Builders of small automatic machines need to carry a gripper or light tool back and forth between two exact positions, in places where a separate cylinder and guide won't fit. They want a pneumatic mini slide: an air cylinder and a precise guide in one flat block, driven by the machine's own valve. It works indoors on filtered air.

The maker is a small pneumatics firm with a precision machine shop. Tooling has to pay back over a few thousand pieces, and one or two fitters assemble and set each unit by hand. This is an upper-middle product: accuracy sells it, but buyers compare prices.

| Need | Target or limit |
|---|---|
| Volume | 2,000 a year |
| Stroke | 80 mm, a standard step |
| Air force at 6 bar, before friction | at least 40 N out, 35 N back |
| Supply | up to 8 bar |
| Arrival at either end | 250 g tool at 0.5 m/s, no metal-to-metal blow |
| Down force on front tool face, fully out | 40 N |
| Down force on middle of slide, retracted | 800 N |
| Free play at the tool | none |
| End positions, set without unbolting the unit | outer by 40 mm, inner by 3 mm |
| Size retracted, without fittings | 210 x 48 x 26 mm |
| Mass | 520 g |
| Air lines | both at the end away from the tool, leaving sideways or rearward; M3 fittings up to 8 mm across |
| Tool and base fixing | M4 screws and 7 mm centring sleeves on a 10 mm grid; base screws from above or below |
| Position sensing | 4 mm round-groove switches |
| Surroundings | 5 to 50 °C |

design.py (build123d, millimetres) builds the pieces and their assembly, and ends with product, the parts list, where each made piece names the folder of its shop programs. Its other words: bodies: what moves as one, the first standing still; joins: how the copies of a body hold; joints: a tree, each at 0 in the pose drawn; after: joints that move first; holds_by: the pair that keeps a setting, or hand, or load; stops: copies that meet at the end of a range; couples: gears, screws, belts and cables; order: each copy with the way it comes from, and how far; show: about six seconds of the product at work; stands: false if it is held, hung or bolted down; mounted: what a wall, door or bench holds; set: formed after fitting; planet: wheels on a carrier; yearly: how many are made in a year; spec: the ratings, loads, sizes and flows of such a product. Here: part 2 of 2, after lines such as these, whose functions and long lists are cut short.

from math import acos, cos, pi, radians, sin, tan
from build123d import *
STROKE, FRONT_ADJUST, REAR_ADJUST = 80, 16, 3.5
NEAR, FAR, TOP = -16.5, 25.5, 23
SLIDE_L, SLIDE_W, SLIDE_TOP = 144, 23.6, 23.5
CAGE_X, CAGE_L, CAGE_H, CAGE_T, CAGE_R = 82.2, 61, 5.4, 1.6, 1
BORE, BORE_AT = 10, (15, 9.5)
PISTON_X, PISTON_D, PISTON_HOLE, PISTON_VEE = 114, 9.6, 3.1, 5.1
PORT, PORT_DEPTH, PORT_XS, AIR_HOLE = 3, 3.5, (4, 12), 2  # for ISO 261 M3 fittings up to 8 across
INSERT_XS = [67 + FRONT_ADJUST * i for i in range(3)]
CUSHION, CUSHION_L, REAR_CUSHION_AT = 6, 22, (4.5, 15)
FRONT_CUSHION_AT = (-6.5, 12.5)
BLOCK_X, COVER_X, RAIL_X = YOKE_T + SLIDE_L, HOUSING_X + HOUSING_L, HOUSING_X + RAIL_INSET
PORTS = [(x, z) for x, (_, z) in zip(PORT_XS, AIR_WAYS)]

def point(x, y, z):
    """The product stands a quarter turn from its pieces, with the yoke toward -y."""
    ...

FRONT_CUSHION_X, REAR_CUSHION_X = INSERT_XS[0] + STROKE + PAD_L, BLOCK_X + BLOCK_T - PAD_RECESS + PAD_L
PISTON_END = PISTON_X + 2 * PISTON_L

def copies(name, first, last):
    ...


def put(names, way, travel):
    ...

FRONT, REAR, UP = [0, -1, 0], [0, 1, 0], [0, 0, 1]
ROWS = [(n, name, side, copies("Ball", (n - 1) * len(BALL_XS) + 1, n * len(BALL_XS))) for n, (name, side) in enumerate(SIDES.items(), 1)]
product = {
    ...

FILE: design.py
    "order": [
        put(["Housing-1"], UP, 30),
        *[step for n, name, side, balls in ROWS for step in (
            {"group": f"{name} cage", "steps": [{"put": [f"Cage-{n}"]}, put([f"Pinion-{n}"], [-side, 0, 0], 6), put([f"Pinion pin-{n}"], UP, 8), put(balls, [-side, 0, 0], 5)]},
            {"group": f"{name} rail", "steps": [{"put": [f"Rail-{n}"]}, put([f"Rack-{n}"], [side, 0, 0], 6)]},
            {"put": [f"@{name} rail"], "path": [[5 * side, 0, 0], [0, 0, 10]]})],
        {"group": "slide", "steps": [{"put": ["Slide-1"]}, put(copies("Spring pin", 1, 2), FRONT, 5), put(copies("Spring pin", 3, 4), REAR, 5),
                                     *[put([what], [-side, 0, 0], 10) for n, name, side, _ in ROWS for what in (f"Rack-{n + 2}", f"@{name} cage")]]},
        put(["@slide"], FRONT, 150),
        put(["Duct ball-1"], FRONT, 8),
        {"group": "gland", "steps": [{"put": ["Gland-1"]}, put(["Bore O-ring-1"], REAR, 12)]},
        put(["@gland"], FRONT, 25),
        *[{"group": f"piston half {n}", "steps": [{"put": [f"Piston half-{n}"]}, put([f"Piston seal-{n}"], way, 6)]} for n, way in ((1, FRONT), (2, REAR))],
        {"group": "piston", "steps": [{"put": ["Rod-1"]}, *[put([what], REAR, 23) for what in ("@piston half 1", "Piston O-ring-1", "Magnet-1", "Guide ring-1", "@piston half 2", "Piston nut-1")]]},
        put(["@piston"], REAR, 155),
        {"group": "yoke", "steps": [{"put": ["Yoke-1"]}, put(["Coupling cup-1"], [-1, 0, 0], 15)]},
        *[put(what, FRONT, 20) for what in (["Rod seal-1"], ["@yoke"], copies("Yoke screw", 1, 2), ["Rod screw-1"])],
        {"group": "bore plug", "steps": [{"put": ["Bore plug-1"]}, put(["Bore O-ring-2"], REAR, 8)]},
        put(["@bore plug"], REAR, 30),
        {"group": "front cushion", "steps": [{"put": ["Front cushion screw-1"]}, put(["Cushion pad-1"], FRONT, 7)]},
        {"group": "block", "steps": [{"put": ["Stop block-1"]}, put(["Thread clamp-1"], FRONT, 8), put(["Clamp screw-1"], REAR, 14), put(["@front cushion"], REAR, 20)]},
        *[put(what, REAR, 25) for what in (["@block"], copies("Block screw", 1, 2))],
        {"group": "rear cushion", "steps": [{"put": ["Rear cushion screw-1"]}, put(["Cushion pad-2"], FRONT, 7)]},
        {"group": "cover", "steps": [{"put": ["Rear cover-1"]}, put(["Thread clamp-2"], FRONT, 18), put(["Clamp screw-2"], REAR, 14), put(["@rear cushion"], REAR, 20),
                                     put(copies("Cover O-ring", 1, 2), FRONT, 4), *[put(copies(what, 1, 2), REAR, 10) for what in ("Sealing ring", "Port plug")]]},
        *[put(what, REAR, 28) for what in (["@cover"], copies("Cover screw", 1, 3))],
        *[put(what, [1, 0, 0], 15) for what in (["Stop insert-1", *copies("Blank insert", 1, 2)], copies("Insert screw", 1, 3))],
    ],
    "show": [{"move": {"stroke": to}, "seconds": seconds} for seconds in (2, 1) for to in (STROKE, 0)],
    "spec": {
        "size": [REAR_CUSHION_X + CUSHION_L, FAR - NEAR, SLIDE_TOP],
        "grams": 460,
        "work": [{"drive": "stroke", "by": "fluid", "out": "stroke", "travel": STROKE, "newtons": 40, "rated": 47}],
        "loads": [{"in": "Housing-1", "bar": 8}, {"joint": "stroke", "newtons": 63},
                  {"on": "Stop insert-1", "newtons": 300, "way": FRONT, "at": point(INSERT_XS[0], *FRONT_CUSHION_AT)},  # the cushion's peak, at 0.08 J and 8 bar
                  *[{"on": "Slide-1", "newtons": 971, "way": way, "at": point(CAGE_X, 0, SLIDE_TOP)} for way in ([0, 0, -1], UP, [-1, 0, 0], [1, 0, 0])]],
        "flows": [{"of": "air", "bar": 8, "in": point(COVER_X + x, FAR - 1, z), "out": point(chamber, BORE_AT[0], BORE_AT[1] + 3.5), "bore": AIR_HOLE}
                  for (x, z), chamber in zip(PORTS, (PISTON_END + 6, PISTON_X - 10))],
        "mates": [["Rear cover-1", "M3"], ["Slide-1", "M4"], ["Yoke-1", "M4"], ["Housing-1", "M4"]],
    },
    "stands": False,
    "mounted": ["Housing-1"],
}
